Subject: New tissue embedding cassette with hinged lid

Hello,

We supply hospital pathology laboratories and need a single-use tissue embedding cassette with a hinged lid, 10 million a year, pink to begin with. It carries one numbered sample through formalin, ethanol, xylene and molten paraffin at about 61 °C. Allow for -10 to 65 °C.

It must take a slice of 25 x 20 x 3 mm, or a foam pad of 30 x 25 x 2 mm. No opening may be wider than 1 mm, or fragments escape, yet at least a quarter of the sample space's top and bottom must be open to flow. It has to sink by itself in every bath. Shut, it may be 8 mm high in the processor basket and weigh 4 g.

The technician loads it with forceps, so the open lid must stay attached and out of the way. Gloved fingers do this hundreds of times a day: at most 15 N to shut it, and 10 N for anything else done to it by hand. Each cassette is opened only a few times. It must stay shut if it falls from a 0.9 m bench.

For embedding, the lid is thrown away. The bottom is laid on a mould, filled with wax, and then holds the block in the microtome. Clamps take 39.8 to 40.9 mm over everything at the ends, and 28.0 to 28.5 mm across, and push on the ends with about 30 N. The underside must be flat, with nothing standing below it.

Printers use the same outline and need a clear label face at 45°, with at least 24 x 4.5 mm flat. It must also take pencil.

We have moulding, thermoforming, die cutting, welding and packing lines and a tool room, with outside suppliers for stampings, wire forms, machined parts and compounded resin.

Regards,
Product manager, laboratory disposables

# The design

**What the sample's journey asks for**

The cassette has two lives. Shut, it is a cage that liquid passes through. Without its lid, it is the backing of a wax block, gripped at its ends. The second life fixes the outline: I take 40.7 x 28.4 mm, inside the clamp's 39.8 to 40.9 and 28.0 to 28.5 mm.

The height adds up from a 0.8 mm floor, a 5.2 mm chamber and a 1.1 mm thumb tab: 7.1 mm of the 8 allowed. The loads are small: fingers at 10 to 15 N, the clamp at 30 N, and a fall from the bench. Hot wax matters more, because plastic held under strain at 61 °C relaxes. The latch must therefore be at rest when shut.

**Choices that shape the cassette**

| Choice | Options | Outcome |
|---|---|---|
| Material | Polypropylene | Density about 0.9, so it floats in water and formalin |
| | Polystyrene | Xylene dissolves it |
| | **Acetal** | Density 1.41, so it sinks; resists these liquids and springs well |
| Lid joint | Film hinge, torn off later | Open, it is about 80 mm long, twice the outline that the printers use; shut, its tab hides part of the label. The torn edge would lie where the clamp grips |
| | Separate wire pin | A third piece to fit 10 million times, and to pull out before embedding |
| | **Moulded bar that snaps into a hook** | The bottom is printed bare, and the lid is added by hand |
| Latch | Lid pressed into the chamber | Its grip relaxes in hot wax |
| | Barbed blade on a rigid root | 6.3% strain and 47 N sideways (worked below) |
| | **Barbed blade on a strip that twists** | Chosen |

So there are two mouldings, a base and a lid.

**A cage with 0.9 mm gaps**

Each piece has 64 slots, 5.2 x 0.9 mm at their wide end, in four columns of 16. They narrow by 3° a side. At the narrow end the base keeps 64 x 5.12 x 0.82 = 269 mm², a third of the 30.6 x 26.6 mm chamber; the lid keeps about the same. The base's slots are widest toward the chamber, so wax set in them cannot be drawn out downward with the block.

Crossed ribs, 1.5 mm wide and 0.8 mm high, stiffen both grids. That leaves 5.2 - 2 x 0.8 = 3.6 mm between facing ribs for a 3 mm slice. At the height of the base's ribs the chamber is 30.1 x 26.1 mm, which takes the pad. A rim under the lid reaches 1.7 mm into the chamber, about 0.2 mm clear at the front and sides, and covers the joint.

**A hinge that holds, and lets go when wanted**

The lid's bar is 1.1 mm thick and runs between two legs. It lies in a hook behind the base, against a seat near each end. A 3 mm wide bead on the hook's tongue presses on its middle by 0.1 mm. Groove and bar are each held to 0.04 mm, so at least 0.02 mm of press remains. I estimate 3.4 N of press as drawn, enough for friction to hold the lid at any angle. The press relaxes in hot wax, but by then the lid is only to be removed.

The way out is downward. The bead's crest stands 0.2 mm into the bar's path, and two detents push its ends the other way by 0.09 mm. The throat is thus 0.81 mm for a 1.1 mm bar. With the bead alone, the 0.08 mm tolerance would take 40% of the snap; with the detents it takes 28%. A higher bead would also do this, but its undercut in the tool would grow. The detents have none.

Detents of 0.15 mm would lower that share to 23%, but removing the lid could then take 11 N when tight and sticky. The force goes with the snap, so 0.09 mm brings it to 11 x (0.29 + 0.08) / (0.35 + 0.08) = 9.5 N.

From shut to about 135°, the lid lies over the back wall or the hook and the bar cannot sink far enough to escape. From about 150° it can be pushed out. The open lid rests on the bench at 182.5°. Held in the air, it meets two cams at 192°; if forced further, they draw the bar out.

**A latch that rests in hot wax**

The blade is 8.8 mm wide, 0.65 mm thick and 2.8 mm long. Its barb overlaps the catch by 0.35 mm. On a rigid root, bending over the 2.33 mm down to the crest gives a strain of 1.5 x 0.65 x 0.35 / 2.33² = 6.3%, and a side force of 2800 x 8.8 x 0.65³ x 0.35 / (4 x 2.33³) = 47 N. Both are too much.

So I open a window in the lid behind the blade. The blade then hangs from a strip of plate 1.75 mm wide and 0.9 mm thick, which twists with it. The tab sits at one end of this strip, so lifting it twists the strip and swings the barb out. The barb's back stands at 85°, so a push from inside does not cam it open.

On its way in, the barb rides down a ramp on the catch. At 40° from the upright, I estimate 15.7 N to shut the lid at the tight limit, and more with high friction. So the ramp stands at 20°. The push goes with the tangent of the ramp's angle plus the angle of friction, which I take as 11° (0.2), or 19° when high (0.35). That gives 15.7 x tan 31° / tan 51° = 7.6 N, and 15.7 x tan 39° / tan 51° = 10.3 N. The slot's mouth lies 0.2 mm behind the barb's crest, so that a tight latch too meets the ramp and not the mouth's edge; this leaves 0.7 mm of wall at the top.

Shut, the barb lies 0.1 mm below the catch and the blade is unloaded. Blade and catch are each placed to 0.07 mm, which keeps the overlap between 0.21 and 0.49 mm. Their depths are held to 0.07 mm too, so with both at the tight limit the barb is still pressed by 0.04 mm.

**The end that the microtome grips**

The clamp bears on the hook. Its thinnest section over the groove is 0.95 mm by 10.2 mm. With 30 N at the tongue's lower edge, the worst place, 2.03 mm from the middle of that section, bending gives 30 x 2.03 / (10.2 x 0.95² / 6) = 40 MPa, plus 3 MPa direct. Acetal yields at about 60 MPa. Wax backs the wall behind the hook.

At the other end, the 45° label face sits on a hollow wedge with walls of 0.8 to 1 mm. Filling it would add about 21 mm² x 26.4 mm x 1.41 mg/mm³ = 0.8 g and use up the mass allowance.

**Two tools for 10 million pairs**

With 16 cavities, each piece needs 625,000 shots a year, about 1,740 hours at an assumed 10 s.

| Piece | Material | Process | What it asks of the shape |
|---|---|---|---|
| Base | Pink acetal | Injection moulding, two halves and one slide | Even walls and draft. The wedge's hollow lets steel form the catch from below. The slide behind the hook draws first, so the hook can spring as the bead's 0.1 mm undercut strips on its 10° slope |
| Lid | Pink acetal | Injection moulding, two halves | Steel through the window forms the barb's back; a rear recess opens the bar from above |

Both gates lie in dimples, and their pips end 0.15 mm below the face. The tool is to frost the label face for pencil and ink; the program does not draw this. Nothing is bought but compounded resin.

**From tool to technician**

1. Mould both pieces and inspect slots, barb, hook and detents for flash.
2. Pack bases and lids apart.
3. Print the base.
4. Hold the lid wide open behind the base and snap its bar up into the hook.
5. Lay in the sample, swing the lid over and press until it clicks.

**Against the brief**

- Outline with the lid off: met as drawn, 40.7 x 28.4 mm. Only 0.1 mm is spare in width, so moulded and soaked bases are to be measured.
- Shut height: met, 7.1 mm, or up to 7.4 mm with the latch's play.
- Mass: met, 3.3 g.
- Flat underside: met as drawn; nothing stands below the floor, and the gate's pip ends 0.15 mm inside its face.
- Label face: met for size on the bare base, at 45°, about 5.2 mm high and 28.2 - 2 x 1.6 = 25 mm wide at its lower edge; with the lid shut, the tab overhangs a third of it. Print and pencil to be tested.
- Slice and pad: met, with the slice laid inside the lid's rim, which is 28.5 x 24.3 mm within.
- Openings: met, 0.9 mm at most from the chamber; the latch's 1.3 mm window lies outside it.
- Open area: met, about a third of the chamber's top and bottom.
- Sinking: met, at density 1.41. Soaking in the reagents from -10 to 65 °C: to be tested.
- Lid open and attached: met, resting on the bench at 182.5°, where only the snap holds it, with an estimated 4 N at the loose limit. At the loose limit of the hinge it will not stay at angles between.
- Shutting, 15 N: to be tested. I estimate 3.3 N as drawn, 7.6 N at the tight limit and 10.3 N there with high friction.
- Opening, 10 N: missed with high friction, else to be tested. Estimates are 7.8 N as drawn, 9.7 N at the tight limit and 11.8 N with high friction. The twisting strip must be thinner than 0.9 mm, so that even a tight latch with high friction opens below 10 N; it then also gives way sooner in a fall. How thin it may be has to be worked out for both.
- Fitting and removing the lid, 10 N: to be tested. Estimates are 4.9 and 5.5 N; removal could reach 9.5 N when tight and sticky.
- Fall from 0.9 m: to be tested, with the strip thinned.
- Clamp, 30 N: to be tested on a filled block; the hook works out at 43 MPa.
- 10 million a year: met, with 16 cavities at the assumed cycle.

The short latch has a price: local strain may reach 3.6% on opening at the tight limit, so first parts must be checked for whitening at the window's corners and for a blunted barb. A lid forced past its open stop may keep a slightly bowed bar.

The model that follows doesn't have the thinner strip yet, and this holds up its release. The hand forces are then to be measured on trial pairs at both limits, before the 16-cavity tools are cut.

design.py (build123d, millimetres) builds the pieces and their assembly, and ends with product, the parts list, where each made piece names the folder of its shop programs. Its other words: bodies: what moves as one, the first standing still; joints: a tree, each at 0 in the pose drawn; holds_by: the pair that keeps a setting, or hand, or load; lifted: off the floor for this move; stops: copies that meet at the end of a range; followers: pushed along until they touch; order: each copy with the way it comes from, and how far; show: about six seconds of the product at work; comes_out: pulls right out; limbs: a latch, tab or flap that bends as part of its piece; yearly: how many are made in a year; spec: the ratings, loads, sizes and flows of such a product; turn: leaves its place by turning; tolerances: datums, sizes and fits that matter, by piece.

FILE: design.py
"""Tissue embedding cassette: a slotted base, and a lid that snaps into its hinge. Both are moulded in acetal."""
from math import radians, tan

from build123d import *


def lean(height, angle):
    return height * tan(radians(angle))


# Base; its outline over the hook is that of a standard cassette, for microtome clamps (39.8 to 40.9 long), embedding moulds and printer sleeves
LENGTH, WIDTH, HEIGHT = 40.8, 28.4, 6
WALL, FLOOR = 0.9, 0.8
DRAFT, STEEP_DRAFT = 1, 3
EDGE_R, CORNER_R = 0.3, 1.6
CHAMBER_W, CHAMBER_L = WIDTH - 2 * WALL, 30.6
LEDGE_W, LEDGE_Z = 1.6, 4
BACK_Y, REAR_Y = 16.05, CHAMBER_L / 2 + LEDGE_W
ROOT_Y = BACK_Y - WALL / 3  # what stands on the back wall starts inside it
LABEL_Y, LABEL_ANGLE = -18.5, 45
SEAM = 0.1  # step from the side walls to the label wedge

# Grid and gate, alike in both pieces
SLOT_L, SLOT_W, SLOT_WEB = 5.2, 0.9, 1
SLOT_PITCH, SLOT_ROWS = 1.8, 8
RIB_W, RIB_H = 1.5, 0.8
GRID_W = RIB_W + 2 * (2 * SLOT_L + SLOT_WEB)
GRID_L = RIB_W + 2 * ((SLOT_ROWS - 1) * SLOT_PITCH + SLOT_W)
DIMPLE_D, DIMPLE_DEPTH = 2, 0.25
GATE_D, PIP_H = 0.7, 0.1

# Hinge: the bar lies against a seat at each end of the hook. A bead on the tongue presses on its middle, and with a detent under each notch it closes the way out
BAR_D, BAR_DEPTH, BAR_PLAY = 1.1, 1.6, 0.1
LEG_X, LEG_T = 5.4, 0.9
HINGE_Y, HINGE_Z = REAR_Y, HEIGHT - BAR_DEPTH
HOOK_W, HOOK_R, LIP_Z, TONGUE_W, TONGUE_Z = 10.2, 1.2, 4.2, 6, 3.5
LIP_T = 0.8
LIP_Y, ROOF_Z = HINGE_Y + BAR_D / 2 + BAR_PLAY, HINGE_Z + BAR_D / 2 + BAR_PLAY
SEAT_X, SEAT_Y, SEAT_Z, SEAT_ANGLE = 4.2, HINGE_Y - BAR_D / 2, 3.1, 20
BEAD_W, BEAD_ANGLE = 3, 10
GRIP, SNAP = 0.1, 0.2  # the bead bows the bar by so much in its place, and on its way in or out
DETENT = 0.09  # the detents stand so far proud of the seats, and push the bar's ends the other way as it passes
DETENT_X, DETENT_W, DETENT_Z = 5.3, 1, 3.4
SHOULDER_R = 1.5  # the lid's rim sweeps close over it and over the hook, and so keeps the bar in
NOTCH_W, NOTCH_Z, NOTCH_ANGLE = 1.7, 3.6, 10
HOOK_X = (HOOK_W + NOTCH_W) / 2  # the hook runs on into the notches, which trim it
TAIL_Y = LIP_Y + LIP_T
NOSE_Y = TAIL_Y - LENGTH

# Open stop: the lid's bevelled rear edge meets two cams. If it is forced on, they draw the bar out of the hook before it is overstrained
CAM_X, CAM_W, CAM_Z, CAM_ANGLE = 7.2, 2, 2.35, 65
PAD_R = 0.5  # the noses of cams and seats
BEVEL_L, BEVEL_H = 1, 0.5

# Latch: the barb rides down the catch's ramp and over its land, and clicks before the plate meets the rim. Shut, the blade is at rest and doesn't creep in hot wax
# The barb's steep back holds against a push from inside; lifting the tab twists the strip at the blade's root, and that swings the barb out
LATCH_SLOT_W, LATCH_SLOT_L, LATCH_SLOT_Y = 12.8, 1.6, -16.2
CATCH_LAND, CATCH_ANGLE, RELIEF_Y = 0.5, 20, -16
MOUTH_PLAY = 0.2  # the slot's mouth clears the barb's crest at the tight limit too
BARB_DEPTH, BARB_PLAY, OVERLAP, BARB_ANGLE = 2.3, 0.1, 0.35, 85  # the barb's depth is held to 0.07 either way, like the catch's
CATCH_Y, CATCH_DEPTH = LATCH_SLOT_Y - OVERLAP, BARB_DEPTH - BARB_PLAY
CREST_Y, CREST_Z = LATCH_SLOT_Y, -BARB_DEPTH - OVERLAP / lean(1, BARB_ANGLE)
WINDOW_W, WINDOW_L, WINDOW_R = 8.8, 1.3, 0.4
BLADE_Y, BARB_W = -16.75, 7.8
BLADE_T, BLADE_L = 0.65, 2.8
BLADE_ROOT_R, BLADE_END_R = 0.2, 1.2  # the radii at its ends lead the load past the window's corners

# Lid
PLATE = 0.9
EAR_Y = HINGE_Y - 0.2
TAB_W, TAB_L, TAB_R, TAB_T = 9.4, 3.8, 2.8, 1.1
RIM_H, RIM_PLAY = 1.7, 0.2
LEAD_IN = 0.5
RECESS_W = 12.8

# Marks of the ejectors: round pins, and flat blades (size, place) in each quarter of the grid
MARK_DEPTH = 0.05
BASE_BLADES = [((4, 0.7), (6.5, 0, FLOOR + RIB_H)), ((4, 0.5), (6.5, 12.9, FLOOR))]
BASE_PIN_D, BASE_PINS = 0.9, [(0, y, FLOOR + RIB_H) for y in (-12.9, 12.9)]
LID_BLADES = [((3, 1), (9.2, 0, -RIB_H)), ((1, 3), (0, 6.9, -RIB_H)), ((0.7, 3), (6.45, 11, 0))]
LID_PIN_D, LID_PINS = 1.8, [(x, -17.1) for x in (-9.6, 9.6)]

OPEN = 182.5  # degrees at which the tab lies on the bench
FULLY_OPEN = 192  # held off the bench, the lid's rear edge meets the cams
RELEASE = 1.5  # the bar leaves the hook downward

FROM_FRONT, FROM_REAR = (Align.CENTER, Align.MIN), (Align.CENTER, Align.MAX)
TOP = Plane.XY.offset(HEIGHT)
LABEL = Plane(Pos(0, LABEL_Y, HEIGHT) * Rot(X=LABEL_ANGLE))


def slots():
    """Four quarters of 2 x 8 slots between the ribs."""
    with BuildSketch() as grid:
        with GridLocations((GRID_W + RIB_W) / 2, (GRID_L + RIB_W) / 2, 2, 2):
            with GridLocations(SLOT_L + SLOT_WEB, SLOT_PITCH, 2, SLOT_ROWS):
                Rectangle(SLOT_L, SLOT_W)
    return grid.sketch


def gate_dimple():
    """A hollow below z = 0. The pin gate breaks off in it, and leaves a pip that stays under the face."""
    with BuildPart() as dimple:
        with BuildSketch(Plane.XZ):
            Polygon((0, 0), (0, PIP_H - DIMPLE_DEPTH), (GATE_D / 2, PIP_H - DIMPLE_DEPTH), (GATE_D / 2 + PIP_H, -DIMPLE_DEPTH),
                    (DIMPLE_D / 2 - DIMPLE_DEPTH, -DIMPLE_DEPTH), (DIMPLE_D / 2, 0), align=None)
        revolve()
    return dimple.part


def ejector_marks(blades, pin_d, pins):
    with BuildPart() as marks:
        for size, (x, y, z) in blades:
            with Locations(*{(i * x, j * y, z) for i in (-1, 1) for j in (-1, 1)}):
                Box(*size, 2 * MARK_DEPTH)
        with Locations(*pins):
            Cylinder(pin_d / 2, 2 * MARK_DEPTH)
    return marks.part


def label_wedge():
    with BuildPart() as wedge:
        with BuildSketch(TOP), Locations((0, NOSE_Y)):
            RectangleRounded(WIDTH - 2 * SEAM, -NOSE_Y, CORNER_R, align=FROM_FRONT)
        extrude(amount=-HEIGHT, taper=DRAFT)
        split(bisect_by=LABEL, keep=Keep.BOTTOM)
        fillet([edge for face in wedge.faces() if abs(face.normal_at().Z) > 0.5 for edge in face.edges()], EDGE_R)
    return wedge.part


def wedge_hollow():
    """The wedge is cored from below, and the step in its rear wall is the catch"""
    catch, foot = HEIGHT - CATCH_DEPTH, RELIEF_Y + lean(HEIGHT - CATCH_DEPTH, DRAFT)
    with BuildPart() as hollow:
        with BuildSketch(), Locations((0, NOSE_Y + WALL)):
            RectangleRounded(WIDTH - 2 * (SEAM + WALL), -NOSE_Y, CORNER_R - WALL, align=FROM_FRONT)
        extrude(amount=HEIGHT - WALL, taper=DRAFT)
        split(bisect_by=LABEL.offset(-WALL), keep=Keep.BOTTOM)
        with BuildSketch(Plane.YZ):
            Polygon((NOSE_Y, 0), (foot, 0), (RELIEF_Y, catch - (RELIEF_Y - CATCH_Y) / lean(1, BARB_ANGLE)), (CATCH_Y, catch),
                    (CATCH_Y - lean(CATCH_DEPTH, STEEP_DRAFT), HEIGHT), (NOSE_Y, HEIGHT), align=None)
        extrude(amount=WIDTH, both=True, mode=Mode.INTERSECT)
    return hollow.part


def latch_slot():
    """Its rear face ends in a ramp, out to the land on the catch's edge."""
    front, land = LATCH_SLOT_Y - LATCH_SLOT_L, CATCH_DEPTH - CATCH_LAND
    mouth, knee = LATCH_SLOT_Y + MOUTH_PLAY, land - (OVERLAP + MOUTH_PLAY) / lean(1, CATCH_ANGLE)
    with BuildPart() as slot:
        with BuildSketch(Plane.YZ.shift_origin((0, 0, HEIGHT))):
            Polygon((front, 0), (mouth + lean(knee, DRAFT), 0), (mouth, -knee), (CATCH_Y + lean(CATCH_LAND, DRAFT), -land),
                    (CATCH_Y, -CATCH_DEPTH), (front + lean(CATCH_DEPTH, STEEP_DRAFT), -CATCH_DEPTH), align=None)
        extrude(amount=LATCH_SLOT_W / 2, both=True)
        draft(slot.faces().filter_by(Axis.X), TOP, -STEEP_DRAFT)
    return slot.part


def chamber():
    """The room for the sample. The top of its back wall is rounded, so that the lid's rim swings past."""
    top = CHAMBER_L / 2
    foot = top - lean(HEIGHT - FLOOR, STEEP_DRAFT)
    with BuildPart() as room:
        with BuildSketch(Plane.YZ) as section:
            Polygon((-top, HEIGHT), (-foot, FLOOR), (foot, FLOOR), (top, HEIGHT), (TAIL_Y, HEIGHT), (TAIL_Y, 2 * HEIGHT), align=None)
            fillet(section.vertices().sort_by_distance((top, HEIGHT))[0], SHOULDER_R)
        extrude(amount=WIDTH / 2, both=True)
        with BuildSketch(TOP):
            Rectangle(CHAMBER_W, LENGTH)
        extrude(amount=-HEIGHT, taper=STEEP_DRAFT, mode=Mode.INTERSECT)
        fillet(room.edges().group_by(Axis.Z)[0], EDGE_R)
    return room.part


def hook():
    """A lip that curls over the bar's groove, with a longer tongue in its middle."""
    groove_r = (LIP_Y - BACK_Y) / 2
    with BuildPart() as arch:
        with BuildSketch(Plane.YZ):
            with BuildLine():
                crown = CenterArc((TAIL_Y - HOOK_R, HEIGHT - HOOK_R), HOOK_R, 0, 90)
                roof = CenterArc((BACK_Y + groove_r, ROOF_Z - groove_r), groove_r, 0, 180)
                Polyline(crown @ 0, (TAIL_Y, LIP_Z), (LIP_Y, LIP_Z), roof @ 0)
                Polyline(roof @ 1, (BACK_Y - lean(HEIGHT - LEDGE_Z, DRAFT), LEDGE_Z), (ROOT_Y, LEDGE_Z), (ROOT_Y, HEIGHT), crown @ 1)
            make_face()
        extrude(amount=HOOK_X, both=True)
        taper = lean(LIP_Z - TONGUE_Z, DRAFT)
        tip = LIP_Y + taper, TONGUE_Z
        with BuildSketch(Plane.YZ):
            Polygon((LIP_Y, LIP_Z), tip, (TAIL_Y - taper, TONGUE_Z), (TAIL_Y, LIP_Z), align=None)
        extrude(amount=TONGUE_W / 2, both=True)

        # The bead slopes gently above its crest, so that it strips off the tool; below, it leads the bar in
        land, knee = HINGE_Y + BAR_D / 2 - GRIP, HINGE_Z - lean(BAR_D / 2 - GRIP, BEAD_ANGLE / 2)
        crest = HINGE_Y + BAR_D / 2 - SNAP, knee - (SNAP - GRIP) / lean(1, BEAD_ANGLE)
        with BuildSketch(Plane.YZ):
            Polygon((land, ROOF_Z), (land, knee), crest, tip, (LIP_Y + LIP_T / 2, HINGE_Z), align=None)
        extrude(amount=BEAD_W / 2, both=True)
    return arch.part


def wall_pads(x, width, top, nose, angle):
    """Two pads on the back wall. Below its rounded nose, each runs out into the wall at angle."""
    foot = ROOT_Y, nose[1] - (nose[0] - ROOT_Y) / lean(1, angle)
    with BuildPart() as pads:
        with BuildSketch(Plane.YZ.offset(x)) as side:
            Polygon(top, (ROOT_Y, top[1]), foot, nose, align=None)
            fillet(side.vertices().sort_by_distance(nose)[0], PAD_R)
        extrude(amount=width)
        draft(pads.faces().filter_by(Axis.X), Plane.YX.offset(-top[1]), DRAFT)
        mirror(about=Plane.YZ)
    return pads.part


def make_base():
    with BuildPart() as base:
        # Tray with a ledge along the top of its back wall, and the label wedge
        for rear, height in (BACK_Y, HEIGHT), (REAR_Y, HEIGHT - LEDGE_Z):
            with BuildSketch(TOP) as plan:
                with Locations((0, rear)):
                    Rectangle(WIDTH, rear - LATCH_SLOT_Y, align=FROM_REAR)
                fillet(plan.vertices().group_by(Axis.Y)[-1], CORNER_R)
            extrude(amount=-height, taper=DRAFT)
        levels = base.edges().filter_by_position(Axis.Y, -CHAMBER_L / 2, LENGTH).group_by(Axis.Z)
        fillet(levels[0] + levels[-1], EDGE_R)
        add(label_wedge())
        add([wedge_hollow(), latch_slot()], mode=Mode.SUBTRACT)

        # The hook takes the ledge's place in the middle
        with Locations((0, ROOT_Y, LEDGE_Z)):
            Box(2 * HOOK_X, LEDGE_W, HEIGHT, align=(Align.CENTER, Align.MIN, Align.MIN), mode=Mode.SUBTRACT)
        add(hook())

        # The bar's seats run on below the bead, so that a tilted bar finds no wider way out; the cams hang under the ledge
        add(wall_pads(SEAT_X, LEG_X - SEAT_X, (SEAT_Y, ROOF_Z), (SEAT_Y, SEAT_Z), SEAT_ANGLE))
        add(wall_pads(CAM_X, CAM_W, *((REAR_Y - lean(HEIGHT - z, DRAFT), z) for z in (LEDGE_Z, CAM_Z)), CAM_ANGLE))

        # The lid's legs snap over the detents, whose tops are level with the floors of the notches
        add(wall_pads(DETENT_X, DETENT_W, (SEAT_Y + DETENT, NOTCH_Z), (SEAT_Y + DETENT, DETENT_Z), SEAT_ANGLE))

        # Chamber, ribs and slots; the slots widen toward the chamber and lock the wax in
        add(chamber(), mode=Mode.SUBTRACT)
        for size in (CHAMBER_W, RIB_W), (RIB_W, CHAMBER_L):
            with BuildSketch(Plane.XY.offset(FLOOR)):
                Rectangle(*size)
            extrude(amount=RIB_H, taper=STEEP_DRAFT)
        extrude(Pos(Z=FLOOR) * slots(), amount=-FLOOR, taper=STEEP_DRAFT, mode=Mode.SUBTRACT)
        add(gate_dimple(), rotation=(180, 0, 0), mode=Mode.SUBTRACT)  # under the floor
        add(ejector_marks(BASE_BLADES, BASE_PIN_D, BASE_PINS))

        # Notches for the lid's legs
        depth, inner, outer = HEIGHT - NOTCH_Z, HOOK_W / 2, HOOK_W / 2 + NOTCH_W
        with BuildSketch(Plane.XZ.offset(-HINGE_Y)) as notch:
            Polygon((inner, HEIGHT), (inner + lean(depth, STEEP_DRAFT), NOTCH_Z), (outer - lean(depth, NOTCH_ANGLE), NOTCH_Z), (outer, HEIGHT), align=None)
            fillet(notch.vertices().group_by(Axis.Y)[0], EDGE_R)
            mirror(about=Plane.YZ)
        extrude(amount=2 * HOOK_R, both=True, mode=Mode.SUBTRACT)
    return base.part


def latch_blade():
    """A short leaf, as wide as its window, with a barb that points rearward. The strip of plate at its root twists with it."""
    front, tip = BLADE_Y - BLADE_T, (BLADE_Y - lean(BLADE_L, DRAFT), -BLADE_L)
    neck = CREST_Z + (CREST_Y - BLADE_Y - lean(BARB_DEPTH, STEEP_DRAFT)) / lean(1, BARB_ANGLE)
    with BuildPart() as blade:
        with BuildSketch(Plane.YZ) as side:
            Polygon((BLADE_Y, EDGE_R), (front - EDGE_R, EDGE_R), (front - EDGE_R, 0), (front, 0), (front + lean(BLADE_L, DRAFT), -BLADE_L), tip, (BLADE_Y, 0), align=None)
            fillet(side.vertices().sort_by_distance((front, 0))[0], BLADE_ROOT_R)
        extrude(amount=WINDOW_W, both=True)
        with BuildSketch(Plane.XZ) as face:
            Polygon((0, PLATE), (0, -BLADE_L), (WINDOW_W / 2 - lean(BLADE_L, STEEP_DRAFT), -BLADE_L), (WINDOW_W / 2, 0), (WINDOW_W, 0), (WINDOW_W, PLATE), align=None)
            fillet(face.vertices().sort_by_distance((WINDOW_W / 2, 0))[0], BLADE_END_R)
            mirror(about=Plane.YZ)
        extrude(amount=LENGTH, mode=Mode.INTERSECT)
        with BuildSketch(Plane.YZ):
            Polygon((BLADE_Y, 0), (BLADE_Y - BLADE_T / 2, 0), tip, (CREST_Y, CREST_Z), (BLADE_Y - lean(neck, STEEP_DRAFT), neck), align=None)
        extrude(amount=BARB_W / 2, both=True)
    return blade.part


def hinge_legs():
    """They grow out of the lid's rim, and end round the bar."""
    rim = (GRID_L + CHAMBER_L) / 4 - RIM_PLAY
    with BuildPart() as legs:
        with BuildSketch(Plane.YZ.offset(LEG_X)):
            with BuildLine():
                end = CenterArc((HINGE_Y, -BAR_DEPTH), BAR_D / 2, -90, 115)
                Polyline(end @ 1, (EAR_Y, 0), (rim, 0), (rim, (end @ 0).Y), end @ 0)
            make_face()
        extrude(amount=LEG_T)
        draft(legs.faces().filter_by(Axis.X), Plane.YX.offset(BAR_DEPTH), DRAFT)
        mirror(about=Plane.YZ)
    return legs.part


def hinge_recess():
    """Room for the hook, from the bar's middle up."""
    front = Plane(Pos(0, CHAMBER_L / 2 - RIM_PLAY - lean(BAR_DEPTH, DRAFT), -BAR_DEPTH) * Rot(X=90 + DRAFT))
    with BuildPart() as recess:
        with BuildSketch(Plane.XZ):
            Polygon((0, PLATE), (0, -BAR_DEPTH), (LEG_X, -BAR_DEPTH), (LEG_X + lean(BAR_DEPTH, DRAFT), 0), (RECESS_W / 2, PLATE), align=None)
            mirror(about=Plane.YZ)
        extrude(amount=-TAIL_Y)
        split(bisect_by=front, keep=Keep.BOTTOM)
    return recess.part


def ear_bevels():
    """Where the cams meet the lid, its rear edge is bevelled below."""
    with BuildPart() as bevels:
        with BuildSketch(Plane.YZ.offset(CAM_X - EDGE_R)):
            Polygon((EAR_Y - BEVEL_L, 0), (EAR_Y + BEVEL_L, 0), (EAR_Y, BEVEL_H), align=None)
        extrude(amount=CAM_W + 2 * EDGE_R)
        draft(bevels.faces().filter_by(Axis.X), Plane.XY, STEEP_DRAFT)
        mirror(about=Plane.YZ)
    return bevels.part


def lid_window():
    with BuildSketch() as window, Locations((0, BLADE_Y)):
        RectangleRounded(WINDOW_W, WINDOW_L, WINDOW_R, align=FROM_FRONT)
    return window.sketch


def thumb_tab():
    with BuildPart() as tab:
        with BuildSketch() as plan:
            with Locations(((TAB_W - WIDTH) / 2, -CHAMBER_L / 2)):
                Rectangle(TAB_W, TAB_L - LABEL_Y - CHAMBER_L / 2, align=FROM_REAR)
            fillet(plan.vertices().group_by(Axis.Y)[0], TAB_R)
        extrude(amount=TAB_T, taper=STEEP_DRAFT)
        fillet(tab.edges().group_by(Axis.Z)[-1], EDGE_R)
    return tab.part


def make_lid():
    """z = 0 is the plate's underside, which lies on the base's rim."""
    with BuildPart() as lid:
        # Plate with its raised thumb tab
        with BuildSketch() as plan:
            with Locations((0, EAR_Y)):
                Rectangle(WIDTH, EAR_Y - LABEL_Y, align=FROM_REAR)
            fillet(plan.vertices().group_by(Axis.Y)[-1], CORNER_R)
        extrude(amount=PLATE, taper=STEEP_DRAFT)
        fillet(lid.edges().group_by(Axis.Z)[-1], EDGE_R)
        add(thumb_tab())

        # Rim that enters the chamber and keeps tissue out of the joint, with a lead-in at the front and sides; ribs and slots
        with BuildSketch():
            Rectangle(CHAMBER_W - 2 * RIM_PLAY, CHAMBER_L - 2 * RIM_PLAY)
            Rectangle(GRID_W, GRID_L, mode=Mode.SUBTRACT)
        extrude(amount=-RIM_H, taper=DRAFT)
        foot = lid.faces().sort_by(Axis.Z)[0]
        chamfer(foot.outer_wire().edges().sort_by(Axis.Y)[:-1], EDGE_R, LEAD_IN, reference=foot)
        for size in (GRID_W + WALL, RIB_W), (RIB_W, GRID_L + WALL):
            with BuildSketch():
                Rectangle(*size)
            extrude(amount=-RIB_H, taper=STEEP_DRAFT)
        extrude(slots(), amount=PLATE, taper=STEEP_DRAFT, mode=Mode.SUBTRACT)

        # Latch, under the window through which the tool forms its barb
        add(latch_blade())
        extrude(lid_window(), amount=PLATE, taper=-STEEP_DRAFT, mode=Mode.SUBTRACT)

        # Hinge bar on its legs
        add(hinge_legs())
        add([hinge_recess(), ear_bevels()], mode=Mode.SUBTRACT)
        with Locations((0, HINGE_Y, -BAR_DEPTH)):
            Cylinder(BAR_D / 2, 2 * LEG_X + LEG_T, rotation=(0, 90, 0))

        # Marks of the gate and the ejectors
        with Locations((0, 0, PLATE)):
            add(gate_dimple(), mode=Mode.SUBTRACT)
        add(ejector_marks(LID_BLADES, LID_PIN_D, LID_PINS), mode=Mode.SUBTRACT)
    return lid.part


HINGE = [0, HINGE_Y, HINGE_Z]
LID_PLACE = Pos(*HINGE) * Rot(X=-OPEN) * Pos(0, -HINGE_Y, BAR_DEPTH)


def on_lid(*point):
    return [round(v, 2) for v in (LID_PLACE * Pos(*point)).position]


if __name__ == "__main__":
    assembly = Compound(children=[
        Location() * make_base(),  # Base-1
        LID_PLACE * make_lid(),  # Lid-1
    ])

PINK = "#f5bdd2 plastic"
PAIR = ["Lid-1", "Base-1"]
AJAR = OPEN - 10  # the barb is clear above its slot
HINGE_END = on_lid(0, GRID_L / 2, -RIM_H)
FRONT_END = on_lid(0, -GRID_L / 2, -RIM_H)
ABOVE_LATCH = on_lid(0, BLADE_Y - BLADE_T, PLATE)
UNDER_TAB = on_lid((TAB_W - WIDTH) / 2, LABEL_Y - TAB_L / 2, 0)

product = {
    "name": "Tissue embedding cassette with hinged lid",
    "yearly": 10_000_000,
    "pieces": {
        "Base": {"folder": "base", "material": "acetal (POM)", "finish": PINK},
        "Lid": {"folder": "lid", "material": "acetal (POM)", "finish": PINK},
    },
    "bodies": {"base": ["Base-1"], "lid": ["Lid-1"]},
    # The barb holds the lid shut, and the bead and detents hold the bar in. The bar bows between them and slides out only with the lid 150 degrees open or more
    "joints": [{"name": "lid", "type": "turn-slide", "on": "base", "moves": "lid", "at": HINGE, "axis": [0, 0, -1], "about": [1, 0, 0],
                "range": {"turn": [OPEN - FULLY_OPEN, OPEN], "slide": [0, HEIGHT]}, "comes_out": True, "lifted": True, "holds_by": PAIR}],
    "stops": [{"joint": "lid.turn", "at": end, "between": PAIR} for end in (OPEN - FULLY_OPEN, OPEN)],
    # The blade turns with the strip of plate at its root; the lid and the base's walls give the rest of the overlap
    "limbs": [{"name": "latch", "of": "Lid-1", "box": [[-WINDOW_W, LABEL_Y, -HEIGHT], [WINDOW_W, BLADE_Y + WINDOW_L, -BLADE_ROOT_R]],
               "at": on_lid(0, BLADE_Y - BLADE_T / 2, PLATE / 2), "axis": [-1, 0, 0], "range": [0, 4.5]}],
    "followers": [{"joint": "latch", "between": ["latch", "Base-1"], "toward": -1}],
    "order": [{"put": ["Base-1"]}, {"put": ["Lid-1"], "path": [[0, 0, -RELEASE], [0, 10, 0]]}],
    "show": [{"move": {"lid.turn": AJAR}, "seconds": 1.6}, {"move": {"lid.turn": OPEN}, "seconds": 0.6},
             {"move": {"lid.turn": OPEN}, "seconds": 0.8}, {"move": {"lid.turn": AJAR}, "seconds": 0.4},
             {"move": {"lid.turn": 10}, "seconds": 1.4}, {"move": {"lid.slide": RELEASE}, "seconds": 0.5},
             {"move": {"lid.slide": 0}, "seconds": 0.5}, {"move": {"lid.turn": 0}, "seconds": 0.2}],
    # One insert of steel forms the groove, the seats, the detents and the bead, so the throat keeps the groove's band
    "tolerances": {
        "Base": {"features": [{"at": [0, (BACK_Y + LIP_Y) / 2, ROOF_Z], "size": [-0.04, 0.04]},
                              {"at": [0, (CATCH_Y + RELIEF_Y) / 2, HEIGHT - CATCH_DEPTH - lean(RELIEF_Y - CATCH_Y, 90 - BARB_ANGLE) / 2], "place": 0.07},
                              {"at": [0, CATCH_Y + lean(CATCH_LAND / 2, DRAFT), HEIGHT - CATCH_DEPTH + CATCH_LAND / 2], "place": 0.07}]},
        "Lid": {"features": [{"at": [0, HINGE_Y, -BAR_DEPTH - BAR_D / 2], "size": [-0.04, 0.04]},
                             {"at": [0, BLADE_Y + lean(BLADE_L / 2, STEEP_DRAFT), -BLADE_L / 2], "place": 0.07}]},
    },
    "spec": {
        "size": [None, WIDTH, None], "grams": 3.3,
        "wetted": PAIR, "meets": ["water", "formalin", "ethanol", "xylene", "paraffin"],
        "range_c": [-10, 65], "celsius": [-10, 65], "drop_mm": 900,
        "acts": [
            {"act": "lift", "mate": "bench", "from": 0, "to": 30, "grip": "Base-1", "at": [WIDTH / 2, 0, HEIGHT / 2],
             "by": ["weight"], "curve": [[0, 0.03], [30, 0.03]], "source": "worked"},
            {"act": "fit lid", "joint": "lid.slide", "from": RELEASE, "to": 0, "grip": "Lid-1", "at": HINGE_END, "hold": "Base-1",
             "by": [PAIR], "curve": [[RELEASE, 0], [1.2, 0], [1, 4.9], [0.7, 1.2], [0, 0.8]], "source": "worked"},
            {"act": "swing lid over", "joint": "lid.turn", "from": 0, "to": AJAR, "grip": "Lid-1", "at": FRONT_END, "hold": "Base-1",
             "by": [PAIR], "curve": [[0, 0.03], [OPEN - 90, 0.023], [AJAR, 0.016]], "source": "worked"},
            {"act": "press lid shut", "joint": "lid.turn", "from": AJAR, "to": OPEN, "grip": "Lid-1", "at": ABOVE_LATCH, "hold": "Base-1",
             "by": ["latch", PAIR], "curve": [[AJAR, 0], [OPEN - 2.8, 0], [OPEN - 1.2, 3.3], [OPEN - 1.1, 1], [OPEN - 0.3, 1], [OPEN - 0.25, -3], [OPEN - 0.15, 0], [OPEN, 0]], "source": "worked"},
            {"act": "open lid", "joint": "lid.turn", "from": OPEN, "to": AJAR, "grip": "Lid-1", "at": UNDER_TAB, "hold": "Base-1",
             "by": ["latch", PAIR], "curve": [[OPEN, 0], [OPEN - 0.2, 0], [OPEN - 1.9, 7.8], [OPEN - 3.9, 5.9], [OPEN - 4, 0], [AJAR, 0]], "source": "worked"},
            {"act": "swing lid back", "joint": "lid.turn", "from": AJAR, "to": 0, "grip": "Lid-1", "at": FRONT_END, "hold": "Base-1",
             "by": [PAIR], "curve": [[AJAR, 0.03], [OPEN - 90, 0.023], [0, 0.016]], "source": "worked"},
            {"act": "take lid off", "joint": "lid.slide", "from": 0, "to": RELEASE, "grip": "Lid-1", "at": HINGE_END, "hold": "Base-1",
             "by": [PAIR], "curve": [[0, 2], [0.3, 3.1], [0.5, 5.5], [0.65, 2.8], [1.05, -1.5], [1.2, 0], [RELEASE, 0]], "source": "worked"},
            {"act": "seat on mould", "mate": "embedding mould", "from": RELEASE, "to": 0, "grip": "Base-1", "at": [WIDTH / 2, 0, HEIGHT / 2],
             "by": ["molten wax"], "curve": [[RELEASE, 0], [0.2, 0.1], [0, 1]], "source": "guessed"},
        ],
    },
}
